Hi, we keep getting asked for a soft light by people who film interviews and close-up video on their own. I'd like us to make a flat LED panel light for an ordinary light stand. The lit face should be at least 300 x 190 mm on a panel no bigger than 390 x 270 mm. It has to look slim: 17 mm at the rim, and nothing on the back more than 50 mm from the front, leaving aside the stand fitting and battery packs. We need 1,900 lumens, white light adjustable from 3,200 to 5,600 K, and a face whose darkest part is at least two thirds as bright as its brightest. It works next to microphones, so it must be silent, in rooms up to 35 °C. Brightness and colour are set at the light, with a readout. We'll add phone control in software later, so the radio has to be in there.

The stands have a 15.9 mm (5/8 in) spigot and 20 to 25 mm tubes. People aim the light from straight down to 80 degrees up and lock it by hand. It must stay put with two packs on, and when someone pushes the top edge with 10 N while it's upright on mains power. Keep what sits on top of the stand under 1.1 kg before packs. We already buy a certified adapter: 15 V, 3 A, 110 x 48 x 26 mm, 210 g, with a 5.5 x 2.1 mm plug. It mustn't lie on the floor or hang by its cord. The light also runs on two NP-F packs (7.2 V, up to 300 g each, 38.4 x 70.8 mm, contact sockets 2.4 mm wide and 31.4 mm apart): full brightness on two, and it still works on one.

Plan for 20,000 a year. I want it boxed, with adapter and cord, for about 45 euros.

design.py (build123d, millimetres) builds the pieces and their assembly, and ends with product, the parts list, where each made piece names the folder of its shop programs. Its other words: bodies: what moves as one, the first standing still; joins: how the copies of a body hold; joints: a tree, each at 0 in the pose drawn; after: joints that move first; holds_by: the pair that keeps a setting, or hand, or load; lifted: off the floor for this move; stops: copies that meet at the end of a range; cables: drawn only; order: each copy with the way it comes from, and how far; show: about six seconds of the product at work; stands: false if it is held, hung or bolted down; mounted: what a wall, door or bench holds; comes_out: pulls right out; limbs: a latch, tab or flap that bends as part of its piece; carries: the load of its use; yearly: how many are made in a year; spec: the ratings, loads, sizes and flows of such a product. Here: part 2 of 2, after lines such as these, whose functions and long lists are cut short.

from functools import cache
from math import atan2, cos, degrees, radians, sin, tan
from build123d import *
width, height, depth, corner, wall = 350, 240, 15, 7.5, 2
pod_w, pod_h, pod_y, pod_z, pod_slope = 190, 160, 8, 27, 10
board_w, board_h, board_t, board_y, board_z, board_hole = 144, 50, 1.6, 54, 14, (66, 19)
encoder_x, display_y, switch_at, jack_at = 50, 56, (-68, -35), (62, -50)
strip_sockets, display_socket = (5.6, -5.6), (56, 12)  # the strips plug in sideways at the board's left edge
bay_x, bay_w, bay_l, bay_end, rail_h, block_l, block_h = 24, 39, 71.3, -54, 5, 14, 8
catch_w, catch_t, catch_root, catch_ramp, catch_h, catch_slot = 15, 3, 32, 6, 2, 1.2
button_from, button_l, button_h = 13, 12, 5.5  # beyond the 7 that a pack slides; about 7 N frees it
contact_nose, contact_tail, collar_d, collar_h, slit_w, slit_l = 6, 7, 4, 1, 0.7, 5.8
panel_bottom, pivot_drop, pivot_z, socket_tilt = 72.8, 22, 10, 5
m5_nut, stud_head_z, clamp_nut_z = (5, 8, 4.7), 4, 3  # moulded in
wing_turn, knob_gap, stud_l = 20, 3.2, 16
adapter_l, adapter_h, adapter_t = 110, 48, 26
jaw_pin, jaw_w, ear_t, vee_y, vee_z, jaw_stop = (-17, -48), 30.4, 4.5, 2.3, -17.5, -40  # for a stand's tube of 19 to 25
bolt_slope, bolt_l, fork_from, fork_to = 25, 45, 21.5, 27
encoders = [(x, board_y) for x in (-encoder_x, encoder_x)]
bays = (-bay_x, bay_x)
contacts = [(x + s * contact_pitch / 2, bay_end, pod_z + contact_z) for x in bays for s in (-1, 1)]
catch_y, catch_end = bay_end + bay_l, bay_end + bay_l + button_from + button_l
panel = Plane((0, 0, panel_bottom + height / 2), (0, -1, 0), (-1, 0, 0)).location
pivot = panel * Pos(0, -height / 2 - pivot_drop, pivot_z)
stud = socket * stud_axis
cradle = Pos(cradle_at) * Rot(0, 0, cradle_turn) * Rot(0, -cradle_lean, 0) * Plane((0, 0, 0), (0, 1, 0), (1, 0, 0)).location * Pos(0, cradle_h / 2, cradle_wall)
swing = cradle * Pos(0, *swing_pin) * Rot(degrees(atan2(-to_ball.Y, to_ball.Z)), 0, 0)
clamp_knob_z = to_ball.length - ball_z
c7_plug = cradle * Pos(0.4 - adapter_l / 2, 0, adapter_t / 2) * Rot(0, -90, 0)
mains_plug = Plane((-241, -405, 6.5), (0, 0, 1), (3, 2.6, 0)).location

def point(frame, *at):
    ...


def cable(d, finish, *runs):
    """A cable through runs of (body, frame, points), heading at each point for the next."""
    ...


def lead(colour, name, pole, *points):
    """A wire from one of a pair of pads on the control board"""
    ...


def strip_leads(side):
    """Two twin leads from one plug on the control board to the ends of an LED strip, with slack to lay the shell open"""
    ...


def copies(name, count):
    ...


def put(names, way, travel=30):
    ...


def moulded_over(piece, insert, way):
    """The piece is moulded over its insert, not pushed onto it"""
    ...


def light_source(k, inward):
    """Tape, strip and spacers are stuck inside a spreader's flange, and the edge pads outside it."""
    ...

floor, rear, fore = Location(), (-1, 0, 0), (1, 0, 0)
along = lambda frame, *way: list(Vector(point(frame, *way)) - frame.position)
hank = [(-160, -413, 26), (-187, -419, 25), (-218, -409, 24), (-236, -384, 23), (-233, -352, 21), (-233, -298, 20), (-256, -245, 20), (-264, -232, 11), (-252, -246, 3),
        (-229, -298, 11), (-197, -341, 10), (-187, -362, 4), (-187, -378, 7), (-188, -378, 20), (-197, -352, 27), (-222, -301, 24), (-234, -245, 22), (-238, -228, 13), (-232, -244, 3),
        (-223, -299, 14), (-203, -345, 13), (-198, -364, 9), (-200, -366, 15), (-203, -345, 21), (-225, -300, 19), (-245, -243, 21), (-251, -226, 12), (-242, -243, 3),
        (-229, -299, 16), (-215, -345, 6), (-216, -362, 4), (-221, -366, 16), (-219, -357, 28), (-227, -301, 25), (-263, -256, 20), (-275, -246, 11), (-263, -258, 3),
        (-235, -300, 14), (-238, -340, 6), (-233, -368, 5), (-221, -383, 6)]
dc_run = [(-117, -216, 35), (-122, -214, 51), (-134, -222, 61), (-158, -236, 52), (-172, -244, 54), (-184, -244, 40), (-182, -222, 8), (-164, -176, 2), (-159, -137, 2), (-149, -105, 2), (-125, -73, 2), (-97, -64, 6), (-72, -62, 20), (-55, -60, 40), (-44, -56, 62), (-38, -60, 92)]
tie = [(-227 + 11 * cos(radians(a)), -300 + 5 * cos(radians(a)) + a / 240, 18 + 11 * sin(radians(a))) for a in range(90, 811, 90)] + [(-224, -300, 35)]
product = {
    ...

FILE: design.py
    "joints": [  # "lifted": in use the socket and the cradle sit on a light stand
        {"name": "tilt", "type": "hinge", "on": "stand", "moves": "light", "at": point(pivot), "axis": [0, 1, 0], "range": [-90, 105], "after": {"tilt lock": 180}, "lifted": True, "holds_by": ["Knuckle-1", "Stand socket-1"]},
        # The wing turns about half a turn past 0 while it flexes the fins shut; they are drawn unbent
        {"name": "tilt lock", "type": "screw", "on": "light", "moves": "wing", "at": point(pivot), "axis": [0, -1, 0], "pitch": 1, "range": [0, 3600], "comes_out": True},
        {"name": "stand lock", "type": "screw", "on": "stand", "moves": "stand knob", "at": point(stud), "axis": along(stud, 0, 0, -1), "pitch": 1, "range": [-3240, 360 * knob_gap], "comes_out": True, "lifted": True},
        *[{"name": name, "type": "hinge", "on": "light", "moves": f"{name} knob", "at": point(panel, *at, pod_z), "axis": rear} for name, at in zip(("brightness", "colour"), encoders)],
        {"name": "clamp", "type": "screw", "on": "swing bolt", "moves": "clamp knob", "at": point(swing), "axis": along(swing, 0, 0, 1), "pitch": 0.8, "range": [0, round(360 * (bolt_l - clamp_knob_z - clamp_nut_z) / 0.8)], "comes_out": True},
        # In use the jaw closes on the stand's tube and not on its stop
        {"name": "swing", "type": "hinge", "on": "stand", "moves": "swing bolt", "at": point(swing), "axis": along(cradle, 1, 0, 0), "range": [-0.5, 198.5], "after": {"clamp": 3600}, "holds_by": ["Clamp knob-1", "Clamp jaw-1"]},
        {"name": "jaw", "type": "hinge", "on": "stand", "moves": "jaw", "at": point(cradle, 0, *jaw_pin), "axis": along(cradle, -1, 0, 0), "range": [0, 260.5], "after": {"clamp": 3600, "swing": 90}, "lifted": True, "holds_by": ["Clamp knob-1", "Clamp jaw-1"]},
    ],
    "stops": [{"joint": "jaw", "at": 0, "between": ["Clamp jaw-1", "Cradle-1"]}],
    "limbs": [
        *[{"name": f"catch {k + 1}", "of": "Rear shell-1", "at": point(panel, x, catch_y - catch_root, pod_z - catch_t / 2), "axis": [0, 1, 0], "range": [0, 4.5],
           "box": [[x - catch_w / 2 - 0.5, catch_y - catch_root, pod_z - catch_t - 0.5], [x + catch_w / 2 + 0.5, catch_end + 0.5, pod_z + button_h + 0.5]]} for k, x in enumerate(bays)],
    ],
    "cables": [
        cable(5, "black rubber", ("stand", c7_plug, [(0, 0, 37), (0, 0, 45)]), ("stand", floor, hank), ("stand", mains_plug, [(0, 0, 23), (0, 0, 19.5)])),
        cable(1.5, "black plastic", ("stand", floor, tie)),
        cable(3.4, "black rubber", ("stand", cradle, [(adapter_l / 2 + x, 0, adapter_t / 2) for x in (16, 19)]), ("stand", floor, dc_run), ("light", panel, [(jack_at[0], jack_at[1] - y, pod_z + 10) for y in (30, 24)])),
        *[lead(colour, name, pole, (x, -20, 17), (x, bay_end - 10, 21), (x, bay_end - 10.5, z - 2), (x, bay_end - contact_tail, z))
          for (x, _, z), (name, pole, colour) in zip(contacts, [(name, *pole) for name in ("left bay", "right bay") for pole in enumerate(("red", "black"))])],
        *[lead(colour, "jack", pole, (-20, 4 * pole, 13), (40, 4 * pole - 14, 12), (jack_at[0] + 4 * pole - 2, jack_at[1] + 16, 12), (jack_at[0] + 4 * pole - 2, jack_at[1] + 4, 11), (jack_at[0] + 4 * pole - 2, jack_at[1], pod_z - 13)) for pole, colour in enumerate(("red", "black"))],
        *[lead("red", "switch", pole, (switch_at[0] + 14, switch_at[1] + 4 - 7 * pole, 12), (switch_at[0] + 2.4, switch_at[1] + 3.5 - 7 * pole, 11.5)) for pole in (0, 1)],
        *strip_leads(1), *strip_leads(-1),
        cable(2.2, "white plastic", ("light", panel, [(display_socket[0], board_y + display_socket[1], board_z + z) for z in (4.3, 7)] + [(36, 64, 23), (24, display_y, 23.3), (19, display_y, 23.3)])),
    ],
    "order": [  # each contact pin is threaded in lead first; the leads are soldered to the board before it is screwed in, and the strips plugged in at its edge as the back goes on
        {"put": ["Bezel-1"]}, put("Diffuser-1", rear),
        {"group": "guide", "steps": [{"put": ["Light guide-1"]}, put("Edge tape-1", (0, -1, 0)), put("Edge tape-2", (0, 1, 0))]}, put("@guide", rear), put("Reflector-1", rear),
        *light_source(1, -1), *light_source(2, 1), put(copies("Foam pad", 12), rear),
        {"group": "back", "steps": [
            {"put": ["Rear shell-1"]}, put(copies("Insert", 4), rear), {"put": copies("Contact pin", 4), "path": [[0, 0, 8], [-15, 0, 0]]}, put(copies("Contact clip", 4), fore),
            put(["DC jack-1", "Rocker switch-1"], rear), put(["Jack nut-1", "Display-1"], fore),
            {"group": "board", "steps": [{"put": ["Control board-1"]}, *[put([f"Encoder-{k}", f"Encoder shaft-{k}"], rear) for k in (1, 2)]]}, put("@board", fore, 45), put(copies("Board screw", 4), fore)]},
        put("@back", rear), put(copies("Case screw", 12), rear), put(copies("Control knob", 2), rear),
        put("Knuckle-1", rear), put(copies("Mount screw", 4), rear),
        *moulded_over("Stand socket", "Stand bush-1", (0, 0, -1)), put("Pivot bolt-1", (0, 1, 0), 45), put("Washer-1", (0, -1, 0)), *moulded_over("Wing handle", "Wing bush-1", (0, -1, 0)),
        *moulded_over("Stand knob", "Stand stud-1", along(stud, 0, 0, 1)),
        {"group": "supply", "steps": [
            {"put": ["Cradle-1"]}, put("Clamp jaw-1", along(cradle, 0, 0, -1)), put("Swing bolt-1", along(cradle, 0, 1, 0)), put(copies("Clamp pin", 2), along(cradle, -1, 0, 0), 50),
            *moulded_over("Clamp knob", "Clamp nut-1", along(swing, 0, 0, 1)), put("Adapter-1", along(cradle, -1, 0, 0), 145), put("Appliance plug-1", along(cradle, -1, 0, 0))]},
        put("@supply", (0, 0, 1), 80), put("Mains plug-1", (0, 0, 1)), put("DC plug-1", rear),
    ],
    "show": [
        {"light": True, "seconds": 1}, {"move": {"brightness": 180, "colour": -120}, "seconds": 1}, {"move": {"tilt lock": 360}, "seconds": 0.8},
        {"move": {"tilt": 45}, "seconds": 1}, {"move": {"tilt": -55}, "seconds": 1.5}, {"move": {"tilt": 0}, "seconds": 1}, {"move": {"tilt lock": 0}, "seconds": 0.7},
    ],
    "stands": False,
    "mounted": ["Stand socket-1", "Cradle-1"],
    "carries": [{"on": ["Rear shell-1"], "newtons": 6}],  # two large battery packs
    "spec": {"volts": 15, "watts": 26.8, "loads": [  # a push on the top edge, from behind or in front, that gives the hinge's rated 2.8 N m; a hand on the wing, and firm fingers on the stand knob
        *[{"on": copy, "newtons": round(2800 / (height + pivot_drop), 1), "way": way, "at": point(panel, 0, height / 2 - 8, z)} for copy, way, z in (("Rear shell-1", fore, depth), ("Bezel-1", rear, 0))],
        {"joint": "tilt lock", "newton_metres": 2}, {"joint": "stand lock", "newton_metres": 1.2}]},
}
